A rental firm lets complete spray cells to contract coaters, who paint machine frames and furniture with them. A let lasts a year or more, and then the unit goes by truck to the next site. The hirers are not robot specialists. They run two shifts a day and sometimes drive a machine into the end of its travel at full speed, which must not damage it.

The firm needs a six-axis painting arm with a rotary-bell spray head, travelling on a floor track beside the work. It stands inside the booth, in solvent vapour and paint mist. A control cabinet outside the booth, bought separately, feeds it. The firm's other spray heads must also fit the tool flange: a 62 mm spigot, eight M4 threads on a 56 mm circle and a 50 mm clear bore for their hoses.

| Need | Target or limit |
|---|---|
| Units a year | 200 |
| Reach, first axis to wrist centre | 2,010 mm |
| Payload at the tool flange | 12 kg |
| Travel along the floor | at least 3.4 m |
| Travel speed | at least 0.8 m/s |
| Length of track and carriage, for the truck | 7 m at most |
| Mass without cabinet, for the forklift | 1,400 kg at most |
| Repeatability at the nozzle | ±0.5 mm |
| Site floor out of level | up to 10 mm |
| Explosion protection | zone 1, II 2G, IIB T3 |
| Supply | 200 V three-phase, 2 kW on average |
| Build cost without cabinet | €60,000 at most |

The designer's answer:

**What the arm has to hold**

Stretched level, the 12 kg load hangs 760 + 1,199 = 1,959 mm from the shoulder: 12 × 9.81 × 1.959 = 231 N·m. The links add far more. I estimate 845 N·m at the shoulder and 325 N·m at the elbow, and both must be held without a time limit. The other hard case is the carriage running into its stop at full speed.

**1. Links that make the reach without a balancer**

The shoulder sits 150 mm out from the swing axis, the lower arm is 760 mm, and the forearm runs 1,082 mm at a 200 mm offset: 150 + 760 + √(1,082² + 200²) = 2,010 mm.

A counterweight for the payload alone, on a 0.4 m lever, would weigh 231 / (9.81 × 0.4) = 59 kg, all of it riding on the carriage. The shoulder drive gives 920 N·m, so I leave it out.

That leaves 75 N·m, or 10 kg at the elbow. The castings beyond the shoulder are therefore A356-T6. Iron weighs 2.7 times as much and would use up that margin in the elbow housing alone. Base and turret don't load the shoulder, so they are cheaper grey iron.

**2. Seven drives from few types**

One 1.5 kW motor serves track, swing and shoulder, and one 121:1 cycloidal reducer serves swing and shoulder. The track could do with less, but a common motor means fewer spares and serves the cost limit.

| Axis | Needs | Has |
|---|---|---|
| Track | 410 kg, and the motor's rotor as 90 kg more, to 1 m/s in 0.25 s: 2.0 kN | 9.6 N·m × 10 / 0.03 m × 0.9 = 2.9 kN |
| Swing | about 150 kg·m² to 197°/s in 0.5 s: 1,030 N·m | 1,960 N·m peak |
| Shoulder | 845 N·m | 9.6 × 120 × 0.8 = 920 N·m; reducer 1,225 |
| Elbow | 325 N·m | 390 N·m; reducer 412 |
| Roll | 118 N × load offset | 38 N·m, so 320 mm |
| Bend | 118 N × load offset | 22 N·m, so 187 mm |
| Twist | 118 N × load offset | 12 N·m, so 102 mm |

The elbow's twelve M8 screws grip 12 × 22 kN × 0.044 m × 0.15 = 1,740 N·m, against a peak of 1,000. Full speed at full torque would take 920 × 3.3 rad/s = 3 kW at the shoulder, so full speed is for short moves.

**3. A wrist with hoses through its middle**

The flange's 50 mm bore has to continue backwards, so no motor can sit on the wrist axis. Both 40 mm motors lie across the forearm's hump and drive by belts along its two sides. Bend ends in an 80:1 strain-wave set. Twist goes through a bevel pair and a ring gear round the hollow flange: 3 × 2 × 89/13 = 41:1. An eccentric ring sets the last mesh to 3 arcmin at most, which is 0.11 mm at the middle of the bell, 129 mm off the axis.

**4. Motors that may run in solvent vapour**

Flameproof motors are much bulkier, and the two wrist motors lie 8 mm apart. I pressurise instead. Five motors have purged cases, and the wrist pair stands in a closed bay of the forearm. One air line passes all five in turn and ends in that bay. There 6 l/min leaves through two 1.5 mm vents, whose jets contract to 0.65 of the hole, at 43 m/s, which holds ½ × 1.2 × 43² = 1,100 Pa, or 11 mbar. The pressure switch sits at the end of the line, so a loose hose anywhere trips it. The cabinet must supply this air, at 150 mbar at most, and cut the power when the switch opens.

**5. A track that survives its drivers**

- **Drive.** A ball screw of 40 mm diameter and lead, 3.9 m long, whirls at about 350 rpm, but 0.8 m/s needs 1,200. A module 3 rack with a 20-tooth pinion has no such limit. At 1 m/s its motor turns at 3,180 rpm of 4,500.
- **Stops.** 345 to 410 kg at 1 m/s bring 173 to 205 J. The cabinet must cap the drive's push at 5 kN, which over 23 mm adds 115 J. The motor's rotor adds about ½ × 0.0008 × 333² = 44 J, which makes 332 to 364 J. Two absorbers at each end take 420 J. At the drive's full peak of 7.5 kN the heaviest case would bring 422 J, 2 J over. The mean blow of 15.8 kN puts 101 MPa on the dog's two 10 mm dowels.
- **Bed.** A closed 200 × 300 × 8 mm hollow section resists the arm's overturning moment. An open section of the same wall would twist several hundred times as far.
- **Length.** Carriage and frames 698, travel 3,800, folded bellows 596 and 806: 5,900 mm.
- **Joints.** A bed in one piece needs a 6 m milling machine as well as a long grinder. Three weldments of about 2 m are milled singly, shimmed and screwed together, then ground and drilled as one.
- **Floor.** Eighteen M16 screws level the nine sleepers before anchoring.

**6. Lines that move with seven axes**

Motor and encoder leads run inside the base, loop round the column under the swing reducer, then follow a trough in the lower arm. Paint, solvent and air run outside in a conduit to a valve box on the elbow, which keeps the lines from the valves to the bell short. A cast wall in the box parts the electric valves from the fluids. An energy chain of 150 mm bend radius serves the carriage.

**Making, at 200 a year**

- Base, turret, arm links, wrist body, the forearm's two side covers and both boxes: sand cast and milled. Dies would not pay at this number.
- Flat covers, lids, brackets and plates: laser-cut, some bent.
- Bed: sawn hollow section and flat steel, welded, then machined.
- Shafts, adapters, nuts and rings: turned, the steel shafts and journals with ground seats. Gears are hobbed and hardened.
- Lead hood, pinion guard and head knee: printed in dissipative PA12.
- Bought: motors, reducers, bearings, seals, belts, rails, rack, absorbers, valves, turbine, chain and bellows.

**Assembly and service**

1. Join the bed modules. Fit rails, runner blocks, racks and stops.
2. Set on the carriage, then its gearbox and motor. A jack screw sets the pinion's mesh. Add skirts and bellows, and put each bellows' earth lead under a screw of its frame.
3. Build the robot aside: base, turret with swing drive, lower arm, elbow with roll drive, forearm with wrist.
4. Lay harness and purge hoses, and close the covers on sealant.
5. Bolt the robot down with four M16 screws. Add valve box, hoses and spray head.

The swing motor lifts 81 mm and comes out with the turret in place. The roll belt's cover comes off without moving its motor. 

**Check against the brief**

- Reach: met, 2,010 mm.
- Payload: met at the elbow, 325 of 390 N·m. At the shoulder, 845 of 920 N·m leaves 8% on estimated masses, so it isn't shown yet: the links must be weighed and the sum redone before release. A heavier arm would need the counterweight or a larger motor. At the wrist, 12 kg is held only with its centre of mass within 102 mm of the twist axis and about 175 mm of the bend axis (187 less the wrist's own weight), which is 75 mm ahead of the flange. For a longer tool this is a shortfall. Does the firm own one that heavy? The fitted head, about 3 kg at 0.3 m, needs 9 N·m of the bend's 22.
- Travel and speed: met, 3.8 m and 1 m/s.
- Running into the track's ends: the buffers hold by calculation if the cabinet caps the drive at 1 m/s and 5 kN; the motor's 4,500 rpm would give 1.4 m/s. At 410 kg that is 205 + 115 + 44 = 364 J of the buffers' 420; at the drive's full push of 7.5 kN it would be 422 J. That a stretched arm stays undamaged is still open: stopping within 23 mm takes 22 m/s², and each joint's load from it must be worked out against its reducer's shock rating, then tested.
- Running the swing into its end at full speed and reach: missed. The arm brings ½ × 150 × 3.44² = 890 J, but 12 mm of buffer at the stop pin's 36 kN takes 430 J at most. The shoulder has the same small buffers. The cabinet must be bought with safety-rated limits, locked to the hirer, so that all six arm axes stop first. The motors' encoders are rated for them. At full speed the limits must act 26° or more ahead of the swing's end: 890 / 1,960 = 0.45 rad.
- Length: met, 5.99 m with the hose tray overhanging at the near end.
- Mass: met, 1,168 kg by estimate, and still met if the track comes out 120 kg heavier.
- Floor: met, 12 mm of screw travel with full thread.
- Tool flange: given sizes met. The clocking pin stands in this head's adapter, because 4 mm proud of the flange it would keep other heads off the face. Behind the flange's bore the hoses' way narrows to about 39 mm at a gear pocket, which limits fuller bundles. Do any of the firm's heads need more?
- Repeatability, average power and two-shift life: to be tested.
- Zone 1: designed for it; to be tested by type examination, which must also judge static charge on the plastic pieces. The head's plastic shell alone, 28 cm long and 9 wide, shows 250 cm² side on, where IIB in zone 1 allows 100, so the outside plastics, energy chain, conduit and bellows are dissipative and earthed. The head's shell touches the earthed turbine, the conduit ends in a metal gland, and each bellows gets an earth lead, which isn't drawn yet.
- Cost: not costed, so the €60,000 limit is unproven; the parts list must be priced before release. Shared motors and reducers, sand castings, stock sections and the three-part bed serve it.

Trade-offs, of which I accept only the last two:

- At full bend the head's hoses come down to an estimated 28 mm radius, where 30 to 40 is usual. They carry paint and solvent, so this is a miss: the bend's range must shrink until they keep their rated radius; the angle is to be measured.
- The harness loop at the elbow flexes tighter than usual. A broken core could spark, so this is a miss too: the loop must be lengthened to its wires' rated radius. Whether it then clears the conduit beside it, over the elbow's whole travel, is still to be checked.
- The elbow has a hard stop at one end only, and roll, bend and twist have none; the cabinet's safety-rated limits guard those ends.
- The bed joints have no dowels, so the track should travel whole or be realigned.

The model below doesn't have the bend's smaller range or the longer harness loop yet. Both must be settled, the links weighed, the joints' loads at the track's ends worked out, the parts list priced, the cabinet's axis limits and its caps on the track's speed and push secured, and both questions about the firm's heads answered, before I release it.

design.py (build123d, millimetres) builds the pieces and their assembly, and ends with product, the parts list, where each made piece names the folder of its shop programs. Its other words: bodies: what moves as one, the first standing still; joins: how the copies of a body hold; joints: a tree, each at 0 in the pose drawn; stops: copies that meet at the end of a range; couples: gears, screws, belts and cables; order: each copy with the way it comes from, and how far; show: about six seconds of the product at work; stands: false if it is held, hung or bolted down; mounted: what a wall, door or bench holds; slings: cloth or cord fast to two bodies; yearly: how many are made in a year; spec: the ratings, loads, sizes and flows of such a product; drives: what moves each axis; tools: tool points with their payload; harnesses: wires and cables with their ends, holds and runs, cut to length; tolerances: datums, sizes and fits that matter, by piece. Part 1 of 6:

FILE: design.py
"""Six-axis spraying arm of 2010 mm reach, with rotary bell and valve box, on a floor track.

In the frame of every link the arm reaches toward -x, the motors stand on the -y side and z is up.
"""

import math
from dataclasses import dataclass
from functools import cache

from build123d import *


# ---------------------------------------------------------------- axes
MOUNT_Z = 408.5  # mounting face above the floor: bed, runner blocks and carriage plate
SHOULDER_X, SHOULDER_Z = -150, 505
ARM_LENGTH = 760
ELBOW_RISE = 200
FOREARM_LENGTH = 1082
WRIST_LENGTH = 100
SWING, LEAN, ELBOW_ANGLE, ROLL, BEND, TWIST = -13.5, 31.5, -32.5, -22, -50, -15
HEAD_KNEE, HEAD_ANGLE = 170, 45  # where and how far the spray head turns off the flange axis

UP, DOWN, LEFT, RIGHT, FRONT, BACK = (0, 0, 1), (0, 0, -1), (0, -1, 0), (0, 1, 0), (-1, 0, 0), (1, 0, 0)


def on(x, y, z, way):
    """The plane through a point that looks one way. Its x is the link's x, or the link's y if it looks along x."""
    return Plane((x, y, z), x_dir=RIGHT if way[0] else BACK, z_dir=way)


def on_wall(at, way, pull):
    """The plane on a drafted wall that looks one way. Its y runs against the pull of the pattern."""
    return Plane(at, x_dir=Vector(way).cross(Vector(pull)), z_dir=Vector(way) + Vector(pull) * DRAFT)


FLOOR = Location()
CARRIAGE = Pos(0, 0, MOUNT_Z)
TURRET = CARRIAGE * Rot(0, 0, SWING)
ARM = TURRET * Pos(SHOULDER_X, 0, SHOULDER_Z) * Rot(0, LEAN, 0)
ELBOW = ARM * Pos(0, 0, ARM_LENGTH) * Rot(0, ELBOW_ANGLE, 0)
FOREARM = ELBOW * Pos(-FOREARM_LENGTH, 0, ELBOW_RISE) * Rot(ROLL, 0, 0)
WRIST = FOREARM * Rot(0, BEND, 0)
TOOL = WRIST * on(-WRIST_LENGTH, 0, 0, FRONT).location * Rot(0, 0, TWIST)
KNEE = Pos(0, 0, HEAD_KNEE) * Rot(-HEAD_ANGLE, 0, 0)
NOZZLE = TOOL * KNEE

# ---------------------------------------------------------------- shop sizes
DRAFT = math.tan(math.radians(1.5))
STOCK = 3  # left on cast faces that are machined
LEAD_IN, OVERRUN = 0.5, 1.5
PILOT_PLAY = 0.08  # off a large spigot that slides into a milled bore
REAMING, REAMER_ROOM = 0.2, 0.5  # a reamed hole is drilled so much smaller and deeper
PIN_TRAVEL = 0.5  # each way, of a locating pin in its slot
PITCH = {3: 0.5, 4: 0.7, 5: 0.8, 6: 1, 8: 1.25, 10: 1.5, 12: 1.75, 16: 2}
CLEARANCE = {3: 3.4, 4: 4.5, 5: 5.5, 6: 6.6, 8: 9, 10: 11, 12: 13.5, 16: 18}
COUNTERBORE = {3: 6.5, 4: 8, 5: 10, 6: 11, 8: 15, 10: 18, 12: 20, 16: 30}
CAP_HEAD = {3: (5.5, 2.5), 4: (7, 3), 5: (8.5, 4), 6: (10, 5), 8: (13, 6), 10: (16, 8), 12: (18, 10), 16: (24, 14)}  # ISO 4762: head, key
BUTTON_KEY = {3: 2, 4: 2.5, 5: 3, 6: 4}  # ISO 7380
WASHERS = {8: (8.4, 18, 3), 10: (10.5, 20, 2)}  # bore, outside, thickness
CLINCH_HOLE = 8.7  # for a self-clinching nut M6
RING_GROOVE = 1.55  # deep, for O-rings of 2 mm cord: 22% squeeze
# The A356 castings are heat-treated to T6. PA12 and acetal are of dissipative grades. Cap screws are class 12.9. All screws take threadlocker, and lids, covers and the wrist's housing faces are bedded in liquid sealant


# ---------------------------------------------------------------- outlines and bodies
def polar(r, angle):
    return r * math.cos(math.radians(angle)), r * math.sin(math.radians(angle))


def circle_of(d, count, first=0):
    return [polar(d / 2, first + 360 * k / count) for k in range(count)]


def grid_of(us, vs):
    return [(u, v) for u in us for v in vs]


def oblong(u0, u1, v0, v1, r, r_high=None):
    return [(u0, v0, r), (u1, v0, r), (u1, v1, r_high or r), (u0, v1, r_high or r)]


def flipped(corners):
    return [(u, -v, r) for u, v, r in reversed(corners)]


def corner_arcs(corners, inset=0):
    """Start, middle and end of the arc at each corner (u, v, radius) of an anticlockwise outline that is moved in by inset."""
    arcs = []
    for k, (u, v, r) in enumerate(corners):
        here = Vector(u, v)
        a = (Vector(corners[k - 1][:2]) - here).normalized()
        b = (Vector(corners[(k + 1) % len(corners)][:2]) - here).normalized()
        convex = 1 if a.cross(b).Z < 0 else -1
        half, middle = math.acos(a.dot(b)) / 2, (a + b).normalized()
        here += middle * (convex * inset / math.sin(half))
        r = max(r - convex * inset, 1) if r else 0
        arcs.append((here + a * (r / math.tan(half)), here + middle * (r / math.sin(half) - r), here + b * (r / math.tan(half))))
    return arcs


def outline(corners, inset=0):
    """The face inside an outline with rounded corners."""
    arcs, edges = corner_arcs(corners, inset), []
    for k, (start, middle, end) in enumerate(arcs):
        edges.append(Edge.make_line(arcs[k - 1][2], start))
        if start != end:
            edges.append(Edge.make_three_point_arc(start, middle, end))
    return Face(Wire(edges))


def drafted(plane, corners, up, down=0, edge=0, inset=0):
    """A cast block: the outline drawn up and down from its plane with draft, its far edges rounded."""
    heights = [-down, 0, up] if down else [0, up]
    block = Solid.make_loft([plane.offset(h) * outline(corners, inset + abs(h) * DRAFT).outer_wire() for h in heights], ruled=True)
    ends = block.faces().sort_by(Axis(plane.origin, plane.z_dir))
    return block.fillet(edge, ends[-1].edges() + (ends[0].edges() if down else [])) if edge else block


def prism(plane, corners, height, inset=0):
    return Solid.extrude(plane * outline(corners, inset), plane.z_dir * height)


def rod(plane, d, height):
    return Solid.make_cylinder(d / 2, height, plane)


def boss(plane, d, height):
    """A round cast boss with draft, d across at its foot."""
    return Solid.make_cone(d / 2, d / 2 - height * DRAFT, height, plane)


def half_section(profile):
    """The sketch of a round piece, from corners (diameter, z) or (diameter, z, radius)."""
    return Plane.XZ * outline([(p[0] / 2, p[1], p[2] if len(p) > 2 else 0) for p in profile])


def spun(plane, profile):
    return plane * Solid.revolve(half_section(profile), 360, Axis.Z)


def face_groove(plane, bore):
    """The groove for an O-ring in a flat face; the plane looks into the piece."""
    return spun(plane, [(bore - 0.4, 0), (bore + 5.2, 0), (bore + 5.2, RING_GROOVE), (bore - 0.4, RING_GROOVE)])


def narrowing(corners, draft=DRAFT):
    """An oblong whose sides close in with draft as v rises."""
    (u0, v0, _), (u1, _, _), (_, v1, r), _ = corners
    return [*corners[:2], (u1 - draft * (v1 - v0), v1, r), (u0 + draft * (v1 - v0), v1, r)]


def lofted(plane, rows, wall=0, count=16, draft=0):
    """A flowing body through rows (height, u0, u1, v0, v1, radius at v0, radius at v1); with wall, the room inside it."""
    rates = [[(q - p) / (b[0] - a[0]) for p, q in zip(a, b)] for a, b in zip(rows, rows[1:])]
    slopes = [rates[0], *([2 * p * q / (p + q) if p * q > 0 else 0 for p, q in zip(a, b)] for a, b in zip(rates, rates[1:])), rates[-1]]
    wires = []
    for i in range(count):
        h = rows[0][0] + i * (rows[-1][0] - rows[0][0]) / (count - 1)
        k = max(j for j in range(len(rows) - 1) if rows[j][0] <= h)
        step = rows[k + 1][0] - rows[k][0]
        t = (h - rows[k][0]) / step
        row = [a + (b - a) * t * t * (3 - 2 * t) + step * t * (1 - t) * ((1 - t) * p - t * q) for a, b, p, q in zip(rows[k], rows[k + 1], slopes[k], slopes[k + 1])]
        wires.append(plane.offset(h) * outline(narrowing(oblong(*row[1:]), draft), wall).outer_wire())
    return Solid.make_loft(wires)


def blended(first, second, radius):
    """Two cast bodies as one, with a fillet where they meet."""
    both = first.fuse(second).solid()
    return both.fillet(radius, new_edges(first, second, combined=both))


# ---------------------------------------------------------------- machined features
@dataclass
class Seat:
    """A round recess or face. Its floor lies on the plane; open_d is cast already; a fitting bore has its mouth at height fit."""

    plane: Plane
    d: float
    height: float
    open_d: float = 0
    fit: float = 0

    def cutter(self):
        wall = [(self.d, self.fit - LEAD_IN), (self.d + 2 * LEAD_IN + 0.2, self.fit + 0.1), (0, self.fit + 0.1)] if self.fit else [(self.d, self.height + OVERRUN), (0, self.height + OVERRUN)]
        return spun(self.plane, [(0, 0), (self.d, 0), *wall])


@dataclass
class Flat:
    """An oblong recess or face, its floor on the plane and centred on it. With fit, it is a slot whose width is H7."""

    plane: Plane
    length: float
    width: float
    height: float
    corner: float = 25
    fit: bool = False

    def cutter(self):
        return prism(self.plane, oblong(-self.length / 2, self.length / 2, -self.width / 2, self.width / 2, self.corner), self.height + OVERRUN)


@dataclass
class Undercut:
    """A round recess under the plane, which a disc cutter enters against the plane's x."""

    plane: Plane
    d: float
    height: float

    def cutter(self):
        return rod(self.plane.reverse(), self.d, self.height)


@dataclass
class Drill:
    """A hole that goes down from the plane; thread and reamed: how deep it is tapped or reamed."""

    plane: Plane
    d: float
    depth: float
    thread: float = 0
    pitch: float = 0
    flat: bool = False
    bored: bool = False
    reamed: float = 0

    @property
    def drill(self):
        return round(self.d - self.pitch + 0.01, 1) if self.thread else self.d - REAMING if self.reamed else self.d

    def cutter(self):
        full = self.thread or self.reamed
        sized = [(self.d, -full), (self.drill, -full)] if full else []
        point = 0 if self.flat else self.drill / 2 * math.tan(math.radians(20))
        return spun(self.plane, [(0, 0), (self.d, 0), *sized, (self.drill, -self.depth), (0, -self.depth - point)])


def tapped_hole(plane, d, thread, pitch=None):
    pitch = pitch or PITCH[d]
    return Drill(plane, d, thread + 2 * pitch, thread, pitch)


def reamed_hole(plane, d, depth):
    return Drill(plane, d, depth + REAMER_ROOM, reamed=depth)


@dataclass
class Bolts:
    """A set of like screws. The plane is the face that they go into; their heads, or their washers, bear at grip above it."""

    d: int
    length: int
    plane: Plane
    spots: list
    grip: float
    kind: str = "Cap screw"
    washers: bool = False

    @property
    def head(self):
        return self.grip + (WASHERS[self.d][2] if self.washers else 0)

    def planes(self, height, seat=Plane.XY):
        """A plane on each screw's axis, in the frame of the piece that sits at seat."""
        return [Plane(seat.location.inverse() * self.plane.location * Pos(u, v, height)) for u, v in self.spots]

    def tapped(self, seat=Plane.XY, through=0):
        return [tapped_hole(p, self.d, math.ceil((through or self.length - self.head) + 2 * PITCH[self.d])) for p in self.planes(0, seat)]

    def clear(self, seat=Plane.XY, sunk=0):
        tops = self.planes(self.grip + sunk, seat)
        sinks = [Drill(p, WASHERS[self.d][1] + 1 if self.washers else COUNTERBORE[self.d], sunk, flat=True) for p in tops if sunk]
        return sinks + [Drill(p, CLEARANCE[self.d], self.grip + sunk + 0.5) for p in tops]

    def flat(self, seat):
        """The screws' places in a sheet that lies on seat."""
        return [(p.origin.X, p.origin.Y) for p in self.planes(0, seat)]


class Dowels(Bolts):
    """A set of like ISO 2338 pins, m6 in H7. They are driven into the plane until grip is left standing."""

    def seats(self, seat=Plane.XY):
        return [reamed_hole(p, self.d, self.length - self.grip) for p in self.planes(0, seat)]

    def sockets(self, seat=Plane.XY, through=0):
        return [reamed_hole(p.reverse(), self.d, (through or self.grip) + 1) for p in self.planes(0, seat)]


def cutters(features):
    return [feature.cutter() for feature in features]


def cast_piece(skin, rooms, features):
    with BuildPart() as piece:
        add(skin)
        faces, seats, holes = (cutters(feature for feature in features if isinstance(feature, kind)) for kind in (Flat, Seat | Undercut, Drill))
        for cut in filter(None, (*rooms, *faces, seats, holes)):
            add(cut, mode=Mode.SUBTRACT)
    return piece.part


def broken(wall, size=LEAD_IN, bore=False):
    """The wall (diameter, z) of a turned piece, z rising, with a chamfer on each square edge that stands out."""
    far = 1000 if bore else 0
    points, out = [(far, wall[0][1]), *wall, (far, wall[-1][1])], []
    for (d0, z0), (d, z), (d1, z1) in zip(points, points[1:], points[2:]):
        other = d0 if z0 == z and d1 == d else d1 if z1 == z and d0 == d else d
        if (other - d if bore else d - other) > 4 * size:
            cut = d + (2 * size if bore else -2 * size)
            out += [(cut, z), (d, z + size)] if z0 == z else [(d, z - size), (cut, z)]
        else:
            out.append((d, z))
    return out


@dataclass
class Round:
    """A turned piece: its outside and its bore as (diameter, z), z rising, and what is drilled or milled afterwards."""

    outside: list
    bore: list = ()
    features: list = ()
    edge: float = LEAD_IN

    def walls(self):
        return broken(self.outside, self.edge), broken(self.bore, self.edge, True) if self.bore else []

    def part(self):
        outside, bore = self.walls()
        with BuildPart() as piece:
            revolve(half_section(outside + (bore[::-1] or [(0, outside[-1][1]), (0, outside[0][1])])), Axis.Z)
            if self.features:
                add(cutters(self.features), mode=Mode.SUBTRACT)
        return piece.part


def stepped(start, *steps):
    """A wall that begins at z = start and goes on in steps (diameter, z at its end)."""
    starts = [start] + [z for _, z in steps]
    return [point for (d, z), z0 in zip(steps, starts) for point in ((d, z0), (d, z))]


@dataclass
class Sheet:
    """A piece of sheet: outline, holes (u, v, d) and windows in the flat. With fold, what lies below v = 0 is bent up at that radius; with channel, so is what lies beyond v = channel."""

    thickness: float
    corners: list
    holes: list = ()
    windows: list = ()
    features: list = ()
    fold: float = 0
    channel: float = 0

    @property
    def allowance(self):
        return math.pi / 2 * (self.fold + 0.43 * self.thickness)

    def blank(self):
        with BuildSketch() as blank:
            add(outline(self.corners))
            for u, v, d in self.holes:
                with Locations((u, v)):
                    Circle(d / 2, mode=Mode.SUBTRACT)
            for window in self.windows:
                add(outline(window), mode=Mode.SUBTRACT)
        return blank.sketch

    def part(self):
        with BuildPart() as piece:
            flat = extrude(self.blank(), self.thickness)
            if self.fold:
                hinge = Axis((0, 0, self.thickness + self.fold), FRONT)
                split(bisect_by=on(0, 0, 0, RIGHT))
                revolve(piece.faces().filter_by(Plane.XZ).group_by(Axis.Y)[0], hinge, 90)
                legs = split(flat, on(0, -self.allowance, 0, LEFT), mode=Mode.PRIVATE)
                add(legs.moved(Pos(0, self.allowance)).rotate(hinge, 90))
            if self.channel:
                middle = on(0, self.channel / 2, 0, LEFT)
                split(bisect_by=middle)
                mirror(about=middle)
            if self.features:
                add(cutters(self.features), mode=Mode.SUBTRACT)
        return piece.part


def holes_for(bolts, seat):
    return [(u, v, CLEARANCE[bolts.d]) for u, v in bolts.flat(seat)]


def turned(plane, angle):
    """The plane turned about its own normal."""
    return Plane(plane.location * Rot(0, 0, angle))


def beside(plane, u, v, w=0):
    return Plane(plane.location * Pos(u, v, w))


# ---------------------------------------------------------------- base
FOOT, FOOT_H, FOOT_BOLTS = 375, 25, 335
DRUM_D, DRUM_H, DRUM_FLOOR = 390, 172, 18
COLUMN_TOP = 201  # the swing reducer's carrier stands here
TRUNK_X, TRUNK_W, TRUNK_H = 302, 236, 126
STOP_R, STOP_Z, STOP_LUG = 210, 149, 24  # where the swing's stop pin strikes, and the lug's thickness
SWING_MARK_ANGLE, SWING_MARK_R = -23, 233


@cache
def base_skin():
    with BuildPart() as skin:
        low = Plane.XY.offset(-STOCK)
        drum = spun(Plane.XY, [(0, -STOCK), (DRUM_D, -STOCK), (DRUM_D - 8, DRUM_H, 3), (0, DRUM_H)])
        add(blended(drum, drafted(low, oblong(60, TRUNK_X + 4, -TRUNK_W / 2, TRUNK_W / 2, 6), TRUNK_H + STOCK + 2, edge=4), 6))
        add(drafted(low, oblong(-FOOT / 2, FOOT / 2, -FOOT / 2, FOOT / 2, 18), FOOT_H + STOCK + 1, edge=3))
        add(drafted(Plane.XY.offset(TRUNK_H), oblong(184, STOP_R + 26, -STOP_LUG / 2, STOP_LUG / 2, 4), 40, edge=2))  # stop lug
        trough = [(186, DRUM_FLOOR, 8), (DRUM_D - 34, DRUM_FLOOR, 14), (DRUM_D - 26, DRUM_H + 1), (176, DRUM_H + 1)]  # room for the harness loop
        add(spun(Plane.XY, trough), mode=Mode.SUBTRACT)
        add(boss(Plane.XY.offset(DRUM_H - 1), 176, COLUMN_TOP + 7 - DRUM_H))
    return skin.part


def base_rooms():
    """The hollow of the column, and the cable way through the trunk"""
    column = spun(Plane.XY, [(0, -STOCK), (156, -STOCK), (148, COLUMN_TOP - 24, 5), (0, COLUMN_TOP - 24)])
    return [column, prism(on(120, 0, 0, BACK), oblong(-98, 98, DRUM_FLOOR + 4, TRUNK_H - 16, 14), 200)]


# ---------------------------------------------------------------- turret
SKIRT_D, SKIRT_Z, SKIRT_TOP, DECK_Z = 460, 176, 194, 290
DECK = [(-140, -155, 36), (152, -155, 60), (240, -15, 170), (178, 160, 190), (40, 228, 60), (-135, 165, 160), (-215, 5, 170)]
SHOULDER = on(SHOULDER_X, 0, SHOULDER_Z, RIGHT)
CHEEK_D, CHEEK_IN, CHEEK_OUT = 270, 14, 66
CHEEK_WEB = [(280, -186, -40, 42, 65, 8, 8), (400, -238, -40, 42, 65, 8, 8), (490, -276, -40, 42, 65, 8, 8)]
CHEEK_RIB = [(280, -90, 64, 78, 112, 14, 14), (370, -80, 54, 66, 96, 12, 12), (440, -70, 36, 48, 72, 10, 10), (470, -70, 20, 42, 65, 10, 10), (560, -70, -32, 42, 65, 10, 10)]
CHEEK_SCOOP = [(280, -188, -156, -100, 106, 12, 12), (340, -218, -188, -84, 112, 12, 12), (420, -250, -222, -24, 120, 12, 12), (512, -272, -248, 72, 126, 9, 9)]
SCOOP_ANGLE = 14
SCOOP_DRAIN = Plane(Rot(0, 0, SCOOP_ANGLE) * on(-150, -15, 309, FRONT).location)
SHOULDER_PADS = [on(35, 80, 445, UP), Plane((-187, 81, 318), x_dir=RIGHT, z_dir=Vector(FRONT).rotate(Axis.Y, 24))]  # their buffers catch the lower arm 1 degree past each end
DECK_OPENING = [(96, -131, 8), (135, -131, 20), (206, -12, 100), (166, 100, 10), (142, 96, 8), (126, -30, 60), (96, -74, 20)]  # a straight driver reaches both clips of the harness loop
DECK_NOSE, DECK_NOSE_Z = [(-40, 150, 24), (130, 150, 24), (92, 262, 24), (-14, 266, 24)], 216
DECK_WALL, DECK_ROOF = 14, 16
LOOP_R, LOOP_ANGLE, LOOP_LEDGE = 152, -45, 187  # where the harness loop is clipped


@cache
def turret_skin():
    with BuildPart() as skin:
        low = SKIRT_Z - STOCK
        add(spun(Plane.XY, [(0, low), (SKIRT_D, low), (SKIRT_D - 2, SKIRT_TOP, 4), (412, SKIRT_TOP, 4), (404, 230, 22), (0, 232)]))
        add(drafted(Plane.XY.offset(SKIRT_TOP - 6), DECK, DECK_Z - SKIRT_TOP + 6, edge=4))
        add(drafted(Plane.XY.offset(200), oblong(-42, 22, -170, -120, 10), DECK_Z - 200, edge=3))  # under the lifting bracket
        add(drafted(Plane.XY.offset(DECK_Z - 18), [(-182, -142, 8), (-120, -146, 6), (-160, -80, 6)], 16, edge=3))  # tie-down lug
        add(drafted(Plane.XY.offset(DECK_NOSE_Z), DECK_NOSE, DECK_Z - DECK_NOSE_Z, edge=4))  # harness nose
        housing = [(0, CHEEK_IN - STOCK), (204, CHEEK_IN - STOCK), (208, 22, 4), (226, 22, 4), (232, 42, 12), (CHEEK_D, 46, 5), (CHEEK_D, CHEEK_OUT + 2), (0, CHEEK_OUT + 2)]
        add(spun(SHOULDER, housing))
        with BuildSketch(Plane(SHOULDER.origin, x_dir=FRONT, z_dir=DOWN)) as rim:  # the rib that runs on over the top
            with Locations((CHEEK_D / 2 - 11, 32)):
                RectangleRounded(26, 56, 8)
        revolve(axis=Axis(SHOULDER.origin, RIGHT), revolution_arc=100)
        add(lofted(Plane.XY, CHEEK_WEB, count=4))
        add(lofted(Plane.XY, CHEEK_RIB, count=10))
        add(lofted(Plane.XY.rotated((0, 0, SCOOP_ANGLE)), CHEEK_SCOOP, count=8))
        add(drafted(SHOULDER.offset(64).reverse(), oblong(-42, 42, 120, 166, 6), 34, edge=3))  # zero mark block
        add(drafted(SHOULDER_PADS[0].offset(-75), [(-94, -17, 5), (18, -17, 6), (18, 17, 6), (-16, 17, 6), (-60, 0, 20), (-94, 0, 5)], 75, edge=1))  # rear stop and its buttress
        add(prism(SHOULDER_PADS[1].reverse(), oblong(-36, 17, -19, 19, 4), 100))  # front stop and its buttress
        add(drafted(Plane.XY.offset(low), oblong(-STOP_R - 25, -180, -28, 28, 16), 226 - low, edge=4))  # boss of the swing's stop pin
        add(drafted(turned(Plane.XY.offset(low), SWING_MARK_ANGLE), oblong(220, SWING_MARK_R, -15, 15, 3), SKIRT_TOP - 1 - low, edge=1))  # zero mark pad
    return skin.part


def turret_rooms():
    """The harness chamber with its opening in the deck, the well of the swing motor and the room of the shoulder joint."""
    with BuildPart() as room:
        add(drafted(Plane.XY.offset(SKIRT_TOP), DECK, DECK_Z - SKIRT_TOP - DECK_ROOF, edge=6, inset=DECK_WALL))
        add(drafted(Plane.XY.offset(DECK_NOSE_Z + 2 * DECK_WALL), DECK_NOSE, DECK_Z - DECK_ROOF - DECK_NOSE_Z - 2 * DECK_WALL, DECK_WALL, edge=5, inset=DECK_WALL))  # the nose is cored out
        add(prism(Plane.XY.offset(DECK_Z - 20), DECK_OPENING, 24))
        add(rod(Plane.XY.offset(COLUMN_TOP + 43), 240, 80), mode=Mode.SUBTRACT)  # ring for the reducer
        add(spun(Plane.XY, [(0, SKIRT_Z - STOCK), (372, SKIRT_Z - STOCK), (366, 219, 10), (180, 219), (180, 346), (0, 346)]))
        add(prism(turned(Plane.XY.offset(LOOP_LEDGE - 20), LOOP_ANGLE), oblong(LOOP_R + 8, 195, -12, 12, 8), 20), mode=Mode.SUBTRACT)  # ledge for the harness clip
    with BuildPart() as well:  # the swing motor rises 81 mm in it, which frees its gear, and then leaves to the rear
        add(spun(Plane.XY, [(0, DECK_Z + 1), (192, DECK_Z + 1), (190, 346, 4), (130, 366, 8), (128, 514, 4), (86, 520, 4), (84, 552, 4), (0, 552)]))
        add(prism(Plane.XY.offset(330), oblong(-67, 71, -67, 67, 14), 64))
        add(prism(Plane.XY.offset(SHOULDER_PADS[0].origin.Z), oblong(-22, 70, 0, 82, 4), 72))
    pocket = spun(SHOULDER, [(0, 8), (152, 8), (150, 37, 4), (38, 37), (38, 70), (0, 70)])
    return [room.part, well.part, pocket, rod(SCOOP_DRAIN, 30, 70), rod(SHOULDER.offset(CHEEK_OUT + 2), CHEEK_D + 10, 60)]


# ---------------------------------------------------------------- lower arm
ARM_ROWS = [(10, -84, 104, 74, 138, 24, 10), (100, -70, 100, 80, 148, 26, 10), (180, -52, 97, 100, 172, 26, 10), (260, -40, 95, 108, 192, 24, 10),
            (400, -30, 94, 108, 192, 22, 10), (530, -27, 93, 106, 192, 24, 10), (600, -35, 90, 88, 160, 28, 10), (680, -58, 80, 58, 114, 24, 10), (750, -66, 68, 54, 98, 16, 10)]
ARM_JOINT = [(100, 110), (180, 130), (250, 135), (530, 134), (600, 120), (680, 86), (742, 70)]  # (z, y) of the mould's cranked joint, where the arm is widest
ARM_WALL, ARM_MIDDLE, ARM_OUT = 8, 37, 192
ARM_HOLES, ARM_HOLE_D = (308, 442), 60
HUB_D, HUB_IN, HUB_OUT = 250, 68, 152
TOP_HUB_D, TOP_HUB_IN, TOP_HUB_OUT = 176, 48, 102
ELBOW_MARK_ANGLE = 15
ARM_BOSS = on(TOP_HUB_D / 2 + 6, 70, ARM_LENGTH, BACK)  # for a lifting eye
ARM_PAD = oblong(-17, 91, -528, -264, 10)
MARK_LUG, MARK_LUG_ROOT = oblong(22, 62, 584, 630, 6), on(0, 112, 0, LEFT)
CORNER_SPARE = on(80, 113.5, 489, LEFT)  # this tapped hole lies on the arm's rounded edge, so it starts on a spot face
ARM_CLIPS, TROUGH_Y, TROUGH_W = (250, 510), 168, 48  # the harness lies in a trough, so the arm stays a closed box


@cache
def arm_skin():
    with BuildPart() as skin:
        add(lofted(Plane.XY, ARM_ROWS, count=22, draft=DRAFT))
        add(spun(on(0, 0, 0, RIGHT), [(0, HUB_IN - STOCK), (HUB_D + 1, HUB_IN - STOCK), (HUB_D + 3, ARM_JOINT[0][1]), (HUB_D, 134, 14), (206, 136, 4), (200, HUB_OUT, 8), (0, HUB_OUT)]))
        add(spun(on(0, 0, ARM_LENGTH, RIGHT), [(0, TOP_HUB_IN - STOCK), (TOP_HUB_D, TOP_HUB_IN - STOCK), (TOP_HUB_D + 2, ARM_JOINT[-1][1]), (TOP_HUB_D, TOP_HUB_OUT + 2, 12), (0, TOP_HUB_OUT + 2)]))
        add(drafted(on(0, 124, 0, LEFT), oblong(-32, 46, 100, 204, 8), 120 - HUB_IN, edge=5))  # stop lug
        add(drafted(MARK_LUG_ROOT, MARK_LUG, 108 - TOP_HUB_IN, edge=3))  # zero mark lug
        add(drafted(on(0, ARM_OUT - 9, 0, RIGHT), ARM_PAD, 12))  # cover seat
        add(boss(ARM_BOSS.offset(-14), 26, 14))
    return skin.part


def arm_rooms():
    """The hollow, the harness trough, and the recesses of the two hubs."""
    trough = narrowing(oblong(ARM_MIDDLE - 29, ARM_MIDDLE - 29 + TROUGH_W, TROUGH_Y, ARM_OUT + 20, 3), -2 * DRAFT)
    with BuildPart() as room:
        add(lofted(Plane.XY, ARM_ROWS, ARM_WALL, count=22, draft=DRAFT))
        add(drafted(on(0, 60, 0, RIGHT), oblong(-90, 130, -656, -139, 40), 160), mode=Mode.INTERSECT)
        add(prism(Plane.XY.offset(130), trough, 540, inset=-ARM_WALL), mode=Mode.SUBTRACT)
        for z in ARM_HOLES:
            add(rod(on(ARM_MIDDLE, 121, z, LEFT), ARM_HOLE_D, 16))
        for z in ARM_CLIPS:  # bosses for the screws of the harness clips
            add(boss(on(ARM_MIDDLE - 18, TROUGH_Y, z, LEFT), 18, 17), mode=Mode.SUBTRACT)
        add(boss(CORNER_SPARE.reverse(), 18, 11), mode=Mode.SUBTRACT)  # behind the spot face
        add(drafted(MARK_LUG_ROOT, [(u, v, 14) for u, v, _ in MARK_LUG], 97 - TOP_HUB_IN, edge=3, inset=ARM_WALL))  # the zero mark lug is cored out
    low = spun(on(0, 0, 0, RIGHT), [(0, 60), (219.5, 60), (217, 105), (182, 105), (180, 143, 4), (0, 143)])
    high = spun(on(0, 0, ARM_LENGTH, RIGHT), [(0, 74), (110, 74, 4), (112.5, 110), (0, 110)])
    return [room.part, prism(Plane.XY.offset(130), trough, 500), low, high]


# ---------------------------------------------------------------- elbow housing
BARREL_D, BARREL_IN, BARREL_OUT = 194, -55, 45
NECK = [(-52, -80, 16), (40, 0, 20), (-30, 84, 30), (-128, 100, 30), (-150, 190, 22), (-328, 190, 22), (-236, 48, 160), (-130, -28, 120)]
NECK_IN, NECK_OUT = 50, 40
NECK_ROOM = [(-96, -40, 10), (-66, 78, 10), (-136, 90, 10), (-144, 120, 10), (-268, 120, 10), (-228, 54, 100)]
NECK_WINDOW = [(-120, 2, 8), (-112, 64, 8), (-160, 100, 12), (-216, 100, 8), (-200, 62, 30)]
ROLL_REAR, ROLL_FRONT, ROLL_D = 112, 335, 154  # along the roll axis, from the elbow
ROLL_AXIS = on(0, 0, ELBOW_RISE, FRONT)
ROLL_MARK_R = 82
ROLL_CENTRES, ROLL_MOTOR_ANGLE = 78.2, 165
ROLL_BELT = ROLL_AXIS.rotated((-ROLL_MOTOR_ANGLE, 0, 0))  # its x points at the motor
BELT_CASE = [(-80, -129, 79), (124, -29, 44), (124, 29, 44), (-80, 129, 79)]
SHELF_Z = 86  # carries the valve box
ELBOW_POST = (-215, 118, 170)
ELBOW_STOP = on(-140, NECK_OUT + 1, -23, RIGHT)  # catches a sinking forearm on the zero mark lug, before the fork reaches the lower arm; the far end of the range is the controller's alone
STOP_BOSS = boss(ELBOW_STOP.offset(-ELBOW_STOP.origin.Y), 26, ELBOW_STOP.origin.Y)


@cache
def elbow_skin():
    with BuildPart() as skin:
        tube = [(0, ROLL_REAR + 6), (ROLL_D + 2, ROLL_REAR + 6), (ROLL_D + 2, 186, 1), (ROLL_D + 8, 189, 2), (ROLL_D + 8, 197, 2), (ROLL_D - 6, 202, 3), (ROLL_D - 6, 298, 3), (ROLL_D, 304, 3), (ROLL_D, ROLL_FRONT + 1), (0, ROLL_FRONT + STOCK)]
        add(spun(ROLL_AXIS, tube))
        add([prism(on(-ROLL_FRONT, way[1] * 74.5, ELBOW_RISE, way), oblong(-10, 45, -30, 30, 0), 5) for way in (LEFT, RIGHT)], mode=Mode.SUBTRACT)  # two flats for the vise
        add(drafted(on(0, 0, 0, LEFT), NECK, NECK_IN, NECK_OUT, edge=12))
        add(spun(on(0, 0, 0, RIGHT), [(0, BARREL_IN - STOCK), (BARREL_D - 4, BARREL_IN - STOCK, 8), (BARREL_D, -5), (BARREL_D + 3, -3), (BARREL_D + 3.2, 0), (BARREL_D, 2), (BARREL_D - 3, BARREL_OUT + STOCK), (0, BARREL_OUT + STOCK)]))
        add(drafted(ROLL_BELT.offset(ROLL_REAR - STOCK), BELT_CASE, 52, edge=12))
        add(drafted(on(0, 0, 0, LEFT), [(20, 0, 5), (84, -42, 8), (112, -20, 8), (112, SHELF_Z + 2, 5), (20, SHELF_Z + 2, 5)], 22, 30, edge=3))
        add(drafted(on(0, 0, 0, LEFT).rotated((0, -ELBOW_MARK_ANGLE, 0)), oblong(-24, 24, -130, -80, 6), 6, BARREL_OUT - 2, edge=3))  # zero mark lug
        add(boss(on(ELBOW_POST[0], 0, ELBOW_POST[2], RIGHT), 34, ELBOW_POST[1] + 2))  # harness post
        add(STOP_BOSS)
        add(drafted(on(0, 0, 0, LEFT), oblong(1 - ROLL_FRONT, 22 - ROLL_FRONT, ELBOW_RISE + 70, ELBOW_RISE + ROLL_MARK_R + 2, 2), 13, 13, edge=1))  # zero mark pad
    return skin.part


def elbow_rooms():
    """The bore of the roll drive, the hollow of the neck and the pocket of the reducer"""
    with BuildPart() as bore:
        add(spun(ROLL_AXIS, [(0, ROLL_REAR - 6), (130, ROLL_REAR - 6), (130, 165), (104, 165), (104, 200), (132, 214, 5), (132, 290, 5), (112, 300), (112, ROLL_FRONT + 6), (0, ROLL_FRONT + 6)]))
        add(prism(ROLL_BELT.offset(ROLL_REAR - 5), BELT_CASE, 35, inset=14))
    with BuildPart() as neck:
        add(drafted(on(0, 0, 0, LEFT), NECK_ROOM, NECK_IN - 8, NECK_OUT - 8, edge=6))
        add(prism(on(0, 0, 0, RIGHT), flipped(NECK_WINDOW), NECK_OUT + 6))
        add(STOP_BOSS, mode=Mode.SUBTRACT)
    pocket = spun(on(0, 0, 0, RIGHT), [(0, -62), (34, -62), (34, -34), (130, -34, 5), (130, 15), (155, 15), (155, 52), (0, 52)])
    return [bore.part, neck.part, pocket]


# ---------------------------------------------------------------- forearm, from the wrist centre back
FORK = [(-50, -59, 48), (228, -8, 160), (300, -38, 30), (340, -38, 18), (340, 95, 28), (226, 95, 120), (-50, 40, 48)]
FORK_GAP, FORK_FLOOR, FORK_OUT, FORK_RIM = 56.5, 72, 82, 9
BEAM_ROWS = [(328, -74, 74, -50, 90, 22, 22), (365, -66, 60, -50, 74, 22, 22), (425, -56, 36, -49, 51, 16, 16), (640, -56, 36, -50, 54, 16, 16), (705, -56, 46, -56, 56, 32, 32)]
BEAM_END, BEAM_RING = 733, 697
FORK_DISC = (332, 360)
BEAM_CLIP, HOSE_POST = (465, -40, -6), (600, -22, 10)  # posts for the wrist harness and the head's hoses
BEAM_SEAT, BEAM_PAD = on(537.5, 40, 1, RIGHT), oblong(-126, 126, -34, 34, 12)  # for the cover of the hose windows
BAY_WALL, BAY_HOLE = on(376, -20, 44, FRONT), 18  # the motor bay's opening for the harness
BAY_INLET, INLET_HOLE = on(BAY_WALL.origin.X, 6, 41, FRONT), 12  # and for its purge air
WRIST_MOTOR_Z = 52
BEND_MOTOR_X, TWIST_MOTOR_X = 251.2, 299.4  # for belts of 603 and 729 mm


@cache
def forearm_skin():
    with BuildPart() as skin:
        add(drafted(on(0, 0, 0, LEFT), FORK, FORK_OUT + 2, FORK_OUT + 2, inset=-2))
        add(lofted(on(0, 0, 0, BACK), BEAM_ROWS, count=16))
        add(spun(on(0, 0, 0, BACK), [(0, FORK_DISC[0] - 22), (96, FORK_DISC[0] - 18, 20), (146, FORK_DISC[0], 5), (146, FORK_DISC[1], 5), (80, FORK_DISC[1] + 24), (0, FORK_DISC[1] + 26)]))
        add(spun(on(0, 0, 0, BACK), [(0, BEAM_RING - 34), (70, BEAM_RING - 32), (150, BEAM_RING, 8), (150, BEAM_END + 1), (0, BEAM_END + STOCK)]))
        add(prism(Plane.XY.offset(70), oblong(BEAM_END - 20, BEAM_END - 1, -13, 13, 2), ROLL_MARK_R - 70))  # zero mark pad
        add(drafted(BEAM_SEAT.offset(-8), BEAM_PAD, 10))
        for way, shape in ((LEFT, lambda corners: corners), (RIGHT, flipped)):  # belt pockets
            floor = on(0, 0, 0, way).offset(FORK_OUT + 3).reverse()
            add(drafted(floor, flipped(shape(FORK)), FORK_OUT + 3 - FORK_FLOOR, inset=FORK_RIM - 0.5), mode=Mode.SUBTRACT)
            add(drafted(floor, flipped(shape([(52, -24, 10), (208, 4, 10), (208, 78, 10), (52, 46, 10)])), FORK_OUT - FORK_GAP - 4, edge=3), mode=Mode.SUBTRACT)
    return skin.part


def forearm_rooms():
    """The gap of the fork; the motor bay, hose passage and hollow beam."""
    with BuildPart() as gap:
        add(prism(on(0, 0, -70, UP), oblong(-110, 216, -FORK_GAP, FORK_GAP, 26), 180))
        add(prism(on(0, 0, -70, UP), oblong(0, 296, -FORK_GAP, FORK_GAP, 30), 91))
    with BuildPart() as room:
        add(lofted(on(0, 0, 0, BACK), BEAM_ROWS, 7, count=16))
        add(prism(on(0, -FORK_FLOOR - 2, 0, RIGHT), flipped(oblong(226, 324, 30, 74, 3)), 2 * FORK_FLOOR + 4))
        add(prism(on(0, -58, 0, RIGHT), flipped(oblong(225, 334, 31, 87, 10)), 116))
        x = BAY_WALL.origin.X
        add(prism(on(0, 80, 0, LEFT), [(320, 25, 0), (x + 6, 25, 7), (x + 6, 80, 0), (x, 80, 0), (x, 31.5, 1), (320, 31.5, 0)], 160), mode=Mode.SUBTRACT)  # shuts the motor bay off from the beam
        add([rod(BAY_WALL.offset(-8), BAY_HOLE, 10), rod(BAY_INLET.offset(-8), INLET_HOLE, 10)])
        add(rod(on(280, 0, -4, BACK), 56, 70))
        add(rod(on(BEAM_RING - 10, 0, 0, BACK), 56, 60))
        for x in (430, 550):  # hose windows
            add(prism(on(0, 10, 0, RIGHT), oblong(x, x + 95, -26, 24, 24), 40))
        add([boss(on(x, -52, z, RIGHT), 18, y + 52) for x, y, z in (BEAM_CLIP, HOSE_POST)], mode=Mode.SUBTRACT)
    return [gap.part, room.part]


COVER_LIP, COVER_H = 4, 11


def cover_skin(corners):
    with BuildPart() as skin:
        add(drafted(Plane.XY.offset(-2), corners, COVER_LIP + 2, edge=1.5))
        loft([Plane.XY.offset(h) * outline(corners, inset) for h, inset in ((COVER_LIP, 9), (COVER_H, 12))], ruled=True)
        fillet(skin.faces().sort_by(Axis.Z)[-1].edges(), 3)
        loft([Plane.XY.offset(h) * outline(corners, inset) for h, inset in ((-2, 12), (COVER_H - 4, 15))], ruled=True, mode=Mode.SUBTRACT)
    return skin.part


# ---------------------------------------------------------------- wrist body
WRIST_AXIS = on(0, 0, 0, FRONT)
WRIST_HALF, WRIST_FACE, WRIST_REAR, EAR_IN = 55, 79, 44, 26
HOSE_CONE = [(36, 18), (51.5, WRIST_REAR + 0.5)]


@cache
def wrist_skin():
    with BuildPart() as skin:
        face = WRIST_AXIS.offset(WRIST_FACE + 2).reverse()
        add(prism(on(0, 60, 0, LEFT), [(-60, -46, 0), (39, -36, 34), (39, 36, 34), (-60, 46, 0)], 120))
        add(prism(on(0, 0, -60, UP), [(-80, -58.5, 0), (40, -56, 0), (40, 56, 0), (-80, 58.5, 0)], 120), mode=Mode.INTERSECT)
        add(prism(on(0, 0, -60, UP), [(-50, -EAR_IN + 1, 5), (50, -EAR_IN - 1.5, 0), (50, EAR_IN + 1.5, 0), (-50, EAR_IN - 1, 5)], 120), mode=Mode.SUBTRACT)
        add(drafted(face, oblong(-59, 59, -63, 63, 56), WRIST_FACE + 2 - WRIST_REAR, edge=6))
        add(drafted(face, oblong(-13, 13, -73, 73, 5), 25, edge=3))  # lugs of the grease ports
        add(drafted(WRIST_AXIS.offset(WRIST_REAR + 1).reverse(), oblong(-40, -19.5, -24, 24, 6), 57, edge=4))  # wall of the bevel gear's pocket
    return skin.part


# ---------------------------------------------------------------- standard parts
@cache
def make_screw(kind, d, length):
    """ISO 4762 cap screw or ISO 7380 button screw."""
    head, key = CAP_HEAD[d] if kind == "Cap screw" else (1.9 * d, BUTTON_KEY[d])
    high = d if kind == "Cap screw" else 0.55 * d
    crown = [(head, 0.9 * d), (head - 0.2 * d, d)] if kind == "Cap screw" else [(head, 0.15 * d), (1.4 * d, 0.47 * d, 0.6 * d), (0.85 * d, high)]
    with BuildPart() as screw:
        revolve(half_section([(0, -length), (0.8 * d, -length), (d, 0.1 * d - length), (d, 0), (head, 0), *crown, (0, high)]), Axis.Z)
        with BuildSketch(Plane.XY.offset(high)):
            RegularPolygon(key / 2, 6, major_radius=False)
        extrude(amount=-0.55 * high, mode=Mode.SUBTRACT)
    return screw.part


def make_socket_plug(d, length, collar, high, key):
    """DIN 908 screw plug or stop bolt; without a collar, an ISO 4026 set screw."""
    with BuildPart() as plug:
        add(rod(Plane.XY.offset(-length), d, length))
        if collar:
            add(rod(Plane.XY, collar, high))
        with BuildSketch(Plane.XY.offset(high)):
            RegularPolygon(key / 2, 6, major_radius=False)
        extrude(amount=-key, mode=Mode.SUBTRACT)
    return plug.part


def make_ring(bore, d, width):
    return Round(stepped(0, (d, width)), stepped(0, (bore, width)), edge=0.2).part()


def make_disc(d, height):
    return Round(stepped(0, (d, height))).part()


def make_dowel(d, length):
    return Round(stepped(0, (d, length)), edge=0.1 * d).part()


def make_grease_nipple():
    """DIN 71412 A, M10 x 1."""
    with BuildPart() as nipple:
        with BuildSketch():
            RegularPolygon(5.5, 6, major_radius=False)
        extrude(amount=3)
        revolve(half_section([(0, -5.5), (10, -5.5), (10, 1), (7, 3), (4.5, 6), (6.5, 8, 1), (4, 10.5), (0, 10.5)]), Axis.Z)
    return nipple.part


NEEDLE_BEARING_BORE = 9  # shaft diameter, inside the needles
NEEDLE_BEARING_OD = 13  # outside diameter, once pressed in
NEEDLE_BEARING_L = 10  # width
NEEDLE_BEARING_NEEDLE = 1.5  # needle diameter
NEEDLE_BEARING_N = 17  # needles
NEEDLE_BEARING_WALL = 0.5  # cup wall


def make_needle_bearing_cup():
    with BuildPart() as cup:
        Cylinder(NEEDLE_BEARING_OD / 2, NEEDLE_BEARING_L)
        fillet(cup.edges().filter_by(GeomType.CIRCLE), 0.8 * NEEDLE_BEARING_WALL)  # drawn and rolled over
        Cylinder(NEEDLE_BEARING_OD / 2 - NEEDLE_BEARING_WALL, NEEDLE_BEARING_L - 2 * NEEDLE_BEARING_WALL, mode=Mode.SUBTRACT)
        Cylinder(NEEDLE_BEARING_BORE / 2 + 0.2 * NEEDLE_BEARING_NEEDLE, NEEDLE_BEARING_L, mode=Mode.SUBTRACT)  # the lips keep the cage in
    return Pos(0, 0, NEEDLE_BEARING_L / 2) * cup.part


def make_needle_bearing_needles():
    middle, room = (NEEDLE_BEARING_BORE + NEEDLE_BEARING_NEEDLE) / 2, NEEDLE_BEARING_L - 2 * NEEDLE_BEARING_WALL
    with BuildPart() as needles:
        Cylinder(middle + 0.25 * NEEDLE_BEARING_NEEDLE, room - 0.2)  # the cage
        Cylinder(middle - 0.2 * NEEDLE_BEARING_NEEDLE, room, mode=Mode.SUBTRACT)
        with PolarLocations(middle, NEEDLE_BEARING_N):
            Cylinder(NEEDLE_BEARING_NEEDLE / 2 - 0.01, room - 0.4 * NEEDLE_BEARING_NEEDLE - 0.6)
    return Pos(0, 0, NEEDLE_BEARING_L / 2) * needles.part


def make_race(bore, d, width, outer):
    """One ring of a thin ball bearing."""
    ball, circle = (d - bore) / 4, (d + bore) / 2
    with BuildPart() as ring:
        add(make_ring(circle + 0.6 * ball, d, width) if outer else make_ring(bore, circle - 0.6 * ball, width))
        with Locations((0, 0, width / 2)):
            Torus(circle / 2, 0.52 * ball, mode=Mode.SUBTRACT)
    return ring.part


def make_balls(bore, d, width):
    ball, circle = (d - bore) / 4, (d + bore) / 2
    with BuildPart() as balls:
        with BuildSketch(Plane.XZ):
            with Locations((circle / 2, width / 2 + 0.2 * ball)):
                Rectangle(0.35 * ball, 0.8 * ball)
        revolve(axis=Axis.Z)
        with Locations((0, 0, width / 2)):
            with PolarLocations(circle / 2, 20, 9):
                Sphere(ball / 2)
    return balls.part


def make_lip_seal(shaft, d, width):
    """The air side lies on z = 0."""
    room = d - shaft
    shell = [(0.93, 0), (1, 0.1), (1, 0.9), (0.93, 1), (0.76, 1), (0.72, 0.28), (0.36, 0.28), (0.36, 0.9), (0.24, 0.95), (0, 0.72), (0.2, 0.28), (0.22, 0)]
    with BuildPart() as seal:
        revolve(half_section([(shaft + a * room, b * width) for a, b in shell]), Axis.Z)
    return seal.part


def make_o_ring(bore):
    with BuildPart() as ring:
        Torus(bore / 2 + 1, 1)
    return ring.part


CLIP_LEGS, CLIP_BAND, CLIP_W = 2, 2.8, 15

def clip_centre(d):
    """Where the bundle runs, from the foot of a P-clip's screw."""
    return -(d / 2 + 9), 0, d / 2 + CLIP_BAND


def make_p_clip(d):
    x, _, z = clip_centre(d)
    with BuildPart() as clip:
        with BuildSketch(Plane.XZ):
            with Locations((x, z)):
                Circle(d / 2 + CLIP_BAND - 0.1)
            with Locations((x, 0)):
                Rectangle(7.5 - x, CLIP_LEGS, align=Align.MIN)
            with Locations((x, z)):
                Circle(d / 2, mode=Mode.SUBTRACT)
        extrude(amount=CLIP_W / 2, both=True)
        Cylinder(3.2, 10, mode=Mode.SUBTRACT)
    return clip.part


BUFFER_D, BUFFER_H, BUFFER_THREAD, BUFFER_STUD = 30, 12, 8, 8
STOP_BOLT = (12, 14)  # thread and its length


def make_buffer():
    with BuildPart() as buffer:
        revolve(half_section([(0, -BUFFER_STUD), (BUFFER_THREAD, -BUFFER_STUD), (BUFFER_THREAD, 0), (BUFFER_D, 0), (BUFFER_D, BUFFER_H, 2), (0, BUFFER_H)]), Axis.Z)
    return buffer.part


def make_clinch_nut():
    return Round(stepped(-0.9, (CLINCH_HOLE, 0), (11, 4)), stepped(-0.9, (6, 4)), edge=0.1).part()


GROMMET_HOLE, GROMMET_PANEL, GROMMET_BORE, GROMMET_D, GROMMET_LIP = 30, 2, 24, 37, 2.2


def make_grommet():
    """The panel's outer face lies on z = 0."""
    with BuildPart() as grommet:
        with Locations((0, 0, GROMMET_LIP / 2), (0, 0, -GROMMET_PANEL - GROMMET_LIP / 2)):
            Cylinder(GROMMET_D / 2, GROMMET_LIP)
        fillet(grommet.edges(), 0.4 * GROMMET_LIP)
        with Locations((0, 0, -GROMMET_PANEL / 2)):
            Cylinder(GROMMET_HOLE / 2, GROMMET_PANEL)
            Cylinder(GROMMET_BORE / 2, GROMMET_PANEL + 2 * GROMMET_LIP, mode=Mode.SUBTRACT)
        fillet(grommet.edges().filter_by(GeomType.CIRCLE).filter_by(Plane.XY).group_by(SortBy.RADIUS)[0], 0.2 * GROMMET_LIP)
    return grommet.part


def make_bay_seal():
    """A slit rubber plug that closes round the wrist harness; its collar lies on z = 0."""
    return Round(stepped(-8, (BAY_HOLE, 0), (BAY_HOLE + 4, 3)), stepped(-8, (WRIST_BUNDLE, 3))).part()


ABSORBER_THREAD, ABSORBER_BODY, ABSORBER_REACH = 25, (-80, 24), 56


def make_shock_absorber():
    """Its lock ring stands on z = 0. The plunger gives 23 mm past the end of the travel, but is one solid with the body"""
    return Round(stepped(ABSORBER_BODY[0], (ABSORBER_THREAD, 0), (32, 8), (ABSORBER_THREAD, ABSORBER_BODY[1]), (8, ABSORBER_REACH - 7), (23, ABSORBER_REACH))).part()


def make_standoff(height):
    with BuildPart() as standoff:
        with BuildSketch():
            RegularPolygon(5, 6, major_radius=False)
        extrude(amount=height)
        add(rod(Plane.XY.offset(-10), 6, 10))
        add(rod(Plane.XY.offset(height - 10), 6, 10), mode=Mode.SUBTRACT)
    return standoff.part


GLAND_THREAD, GLAND_H = 32, 30


def make_gland(grips):
    """M32 x 1.5 fitting that grips a conduit or sleeve of that diameter."""
    with BuildPart() as gland:
        with BuildSketch():
            RegularPolygon(22, 6, major_radius=False)
        extrude(amount=GLAND_H - 8)
        add(rod(Plane.XY.offset(-8), GLAND_THREAD, 8))
        add(rod(Plane.XY, 42, GLAND_H))
        add(rod(Plane.XY.offset(-8), 27, 22), mode=Mode.SUBTRACT)
        add(rod(Plane.XY.offset(12), grips, GLAND_H), mode=Mode.SUBTRACT)
    return gland.part


# ---------------------------------------------------------------- purge parts
PURGE_HOSE, PURGE_BORE = 6, 4
FITTING_D, FITTING_L = 11, 14  # of a push-in fitting for that hose
PORT_STEM, VENT_ORIFICE = 8, 1.5
SWITCH_D, SWITCH_H = 26, 9
SWITCH_SOCKET = on(SWITCH_D / 2 + 4, 0, SWITCH_H / 2, BACK)
BARB_END, MONITOR_SOCKET_H = on(0, 0, -PORT_STEM - 8, DOWN), 13


def purge_elbow(corner):
    """A motor's push-in elbow: x points away from the motor, and the hose leaves along z."""
    return [rod(corner.offset(-FITTING_D / 2), FITTING_D, FITTING_D / 2 + FITTING_L), rod(Plane(corner.origin, z_dir=-corner.x_dir), FITTING_D - 2, 14)]


def purge_way(corner, depth):
    return [rod(corner.offset(-PURGE_BORE), PURGE_BORE, PURGE_BORE + FITTING_L), rod(Plane(corner.origin, z_dir=-corner.x_dir), PURGE_BORE - 0.5, depth)]


def make_purge_vent():
    """A screw plug with an orifice. The sintered disc behind it, which stops sparks and mist, is left out"""
    with BuildPart() as vent:
        add(make_socket_plug(10, PORT_STEM, 14, 3, 5))
        add(rod(Plane.XY.offset(-PORT_STEM), VENT_ORIFICE, PORT_STEM), mode=Mode.SUBTRACT)
    return vent.part


def make_pressure_switch():
    """It lies inside the room that it watches, and swivels on a hollow screw that opens the back of its diaphragms to the booth."""
    with BuildPart() as switch:
        with BuildSketch(Plane.XY.offset(SWITCH_H)):
            RegularPolygon(5, 6, major_radius=False)
        extrude(amount=4)
        add(Round(stepped(-PORT_STEM, (10, 0), (SWITCH_D, SWITCH_H))).part())
        add(prism(SWITCH_SOCKET.reverse(), oblong(-6, 6, -3, 3, 0), 8))
        add(rod(Plane.XY.offset(-PORT_STEM), 3, PORT_STEM), mode=Mode.SUBTRACT)
    return switch.part


def make_purge_union():
    """Push-in on the outside, and a barb on the inside."""
    with BuildPart() as union:
        with BuildSketch():
            RegularPolygon(6.5, 6, major_radius=False)
        extrude(amount=6)
        add(Round(stepped(BARB_END.origin.Z, (PURGE_BORE + 0.8, -PORT_STEM), (10, 0), (FITTING_D, FITTING_L)), edge=0.2).part())
        add(rod(BARB_END.reverse(), PURGE_BORE - 0.5, FITTING_L - BARB_END.origin.Z), mode=Mode.SUBTRACT)
    return union.part


def make_purge_inlet():
    """A rubber plug with a barb. Its collar lies on z = 0, where the pressure in the motor bay holds it to the wall."""
    foot = BARB_END.origin.Z
    return Round(stepped(foot, (PURGE_BORE + 0.8, -PORT_STEM), (INLET_HOLE, 0), (INLET_HOLE + 4, 3)), stepped(foot, (PURGE_BORE - 0.5, 3)), edge=0.2).part()


def make_monitor_socket():
    with BuildPart() as socket:
        with BuildSketch():
            RegularPolygon(6.5, 6, major_radius=False)
        extrude(amount=6)
        add(Round(stepped(-PORT_STEM, (10, 0), (8, MONITOR_SOCKET_H)), edge=0.2).part())
    return socket.part


# ---------------------------------------------------------------- gears and belts
BACKLASH = 0.06


def gear_outline(module, teeth, shift=0, backlash=BACKLASH):
    """Involute teeth of 20 degrees, the first on +x."""
    pressure, pitch = math.radians(20), module * teeth / 2
    base, tip, root = pitch * math.cos(pressure), pitch + module * (1 + shift), pitch - module * (1.25 - shift)

    def flank(r):
        angle = math.acos(min(base / r, 1))
        thick = module * (math.pi / 2 + 2 * shift * math.tan(pressure)) - backlash
        return math.degrees(thick / 2 / pitch + math.tan(pressure) - pressure - math.tan(angle) + angle)

    foot = max(base, root + 0.1 * module)
    radii, edges = (foot, (2 * foot + pitch) / 3, pitch, (pitch + tip) / 2, tip), []
    for k in range(teeth):
        a, step = 360 * k / teeth, 360 / teeth
        rise, fall = [polar(r, a - flank(r)) for r in radii], [polar(r, a + flank(r)) for r in radii[::-1]]
        gap = polar(root, a + flank(root))
        edges += [Edge.make_line(polar(root, a - flank(root)), rise[0]), Edge.make_three_point_arc(*rise[:3]), Edge.make_three_point_arc(*rise[2:]), Edge.make_line(rise[-1], fall[0]),
                  Edge.make_three_point_arc(*fall[:3]), Edge.make_three_point_arc(*fall[2:]), Edge.make_line(fall[-1], gap), Edge.make_line(gap, polar(root, a + step - flank(root)))]
    return Face(Wire(edges))


BEVEL_MODULE, BEVEL_PINION, BEVEL_GEAR = 1, 16, 32  # at the twist's peak of 30 N m a tooth takes 330 N: 230 MPa at its root, 1050 on its flank


def bevel_teeth(teeth, mate):
    """A bevel gear's crown; the apex of its cones is the origin."""
    r, z, m = BEVEL_MODULE * teeth / 2, BEVEL_MODULE * mate / 2, BEVEL_MODULE
    out, toe = Vector(z, 0, -r).normalized(), 0.66
    flank = [(-1.5, 0.9), (-0.5, 0.84), (0, 0.72), (0.5, 0.52), (0.95, 0.27)]  # height and half thickness, in modules
    heel = [Vector(r, side * w * m, z) + out * h * m for side in (1, -1) for h, w in flank[::side]]
    tooth = Solid.make_loft([Wire.make_polygon([p * f for p in heel]) for f in (toe + 0.01, 0.99)], ruled=True)
    root, back = (Vector(r, 0, z) - out * depth * m for depth in (1.25, 2.25))
    with BuildPart() as crown:
        revolve(half_section([(0, root.Z * toe), (2 * root.X * toe, root.Z * toe), (2 * root.X, root.Z), (2 * back.X, back.Z), (0, back.Z)]), Axis.Z)
        with PolarLocations(0, teeth):
            add(tooth)
    return crown.part


BELT_PITCH, BELT_W, BELT_LAND, BELT_BACK = 3, 9, 0.38, 0.8  # HTD 3M
PULLEY_W, PULLEY_MIDDLE, PULLEY_SEAT, PULLEY_WEB = 13, 6.75, 7, 2.5
SHAFT_FLAT = 0.8


def pitch_radius(teeth):
    return teeth * BELT_PITCH / 2 / math.pi


def flatted(d, flat=SHAFT_FLAT):
    with BuildSketch() as section:
        Circle(d / 2)
        with Locations((d - flat, 0)):
            Rectangle(d, d, mode=Mode.SUBTRACT)
    return section.sketch
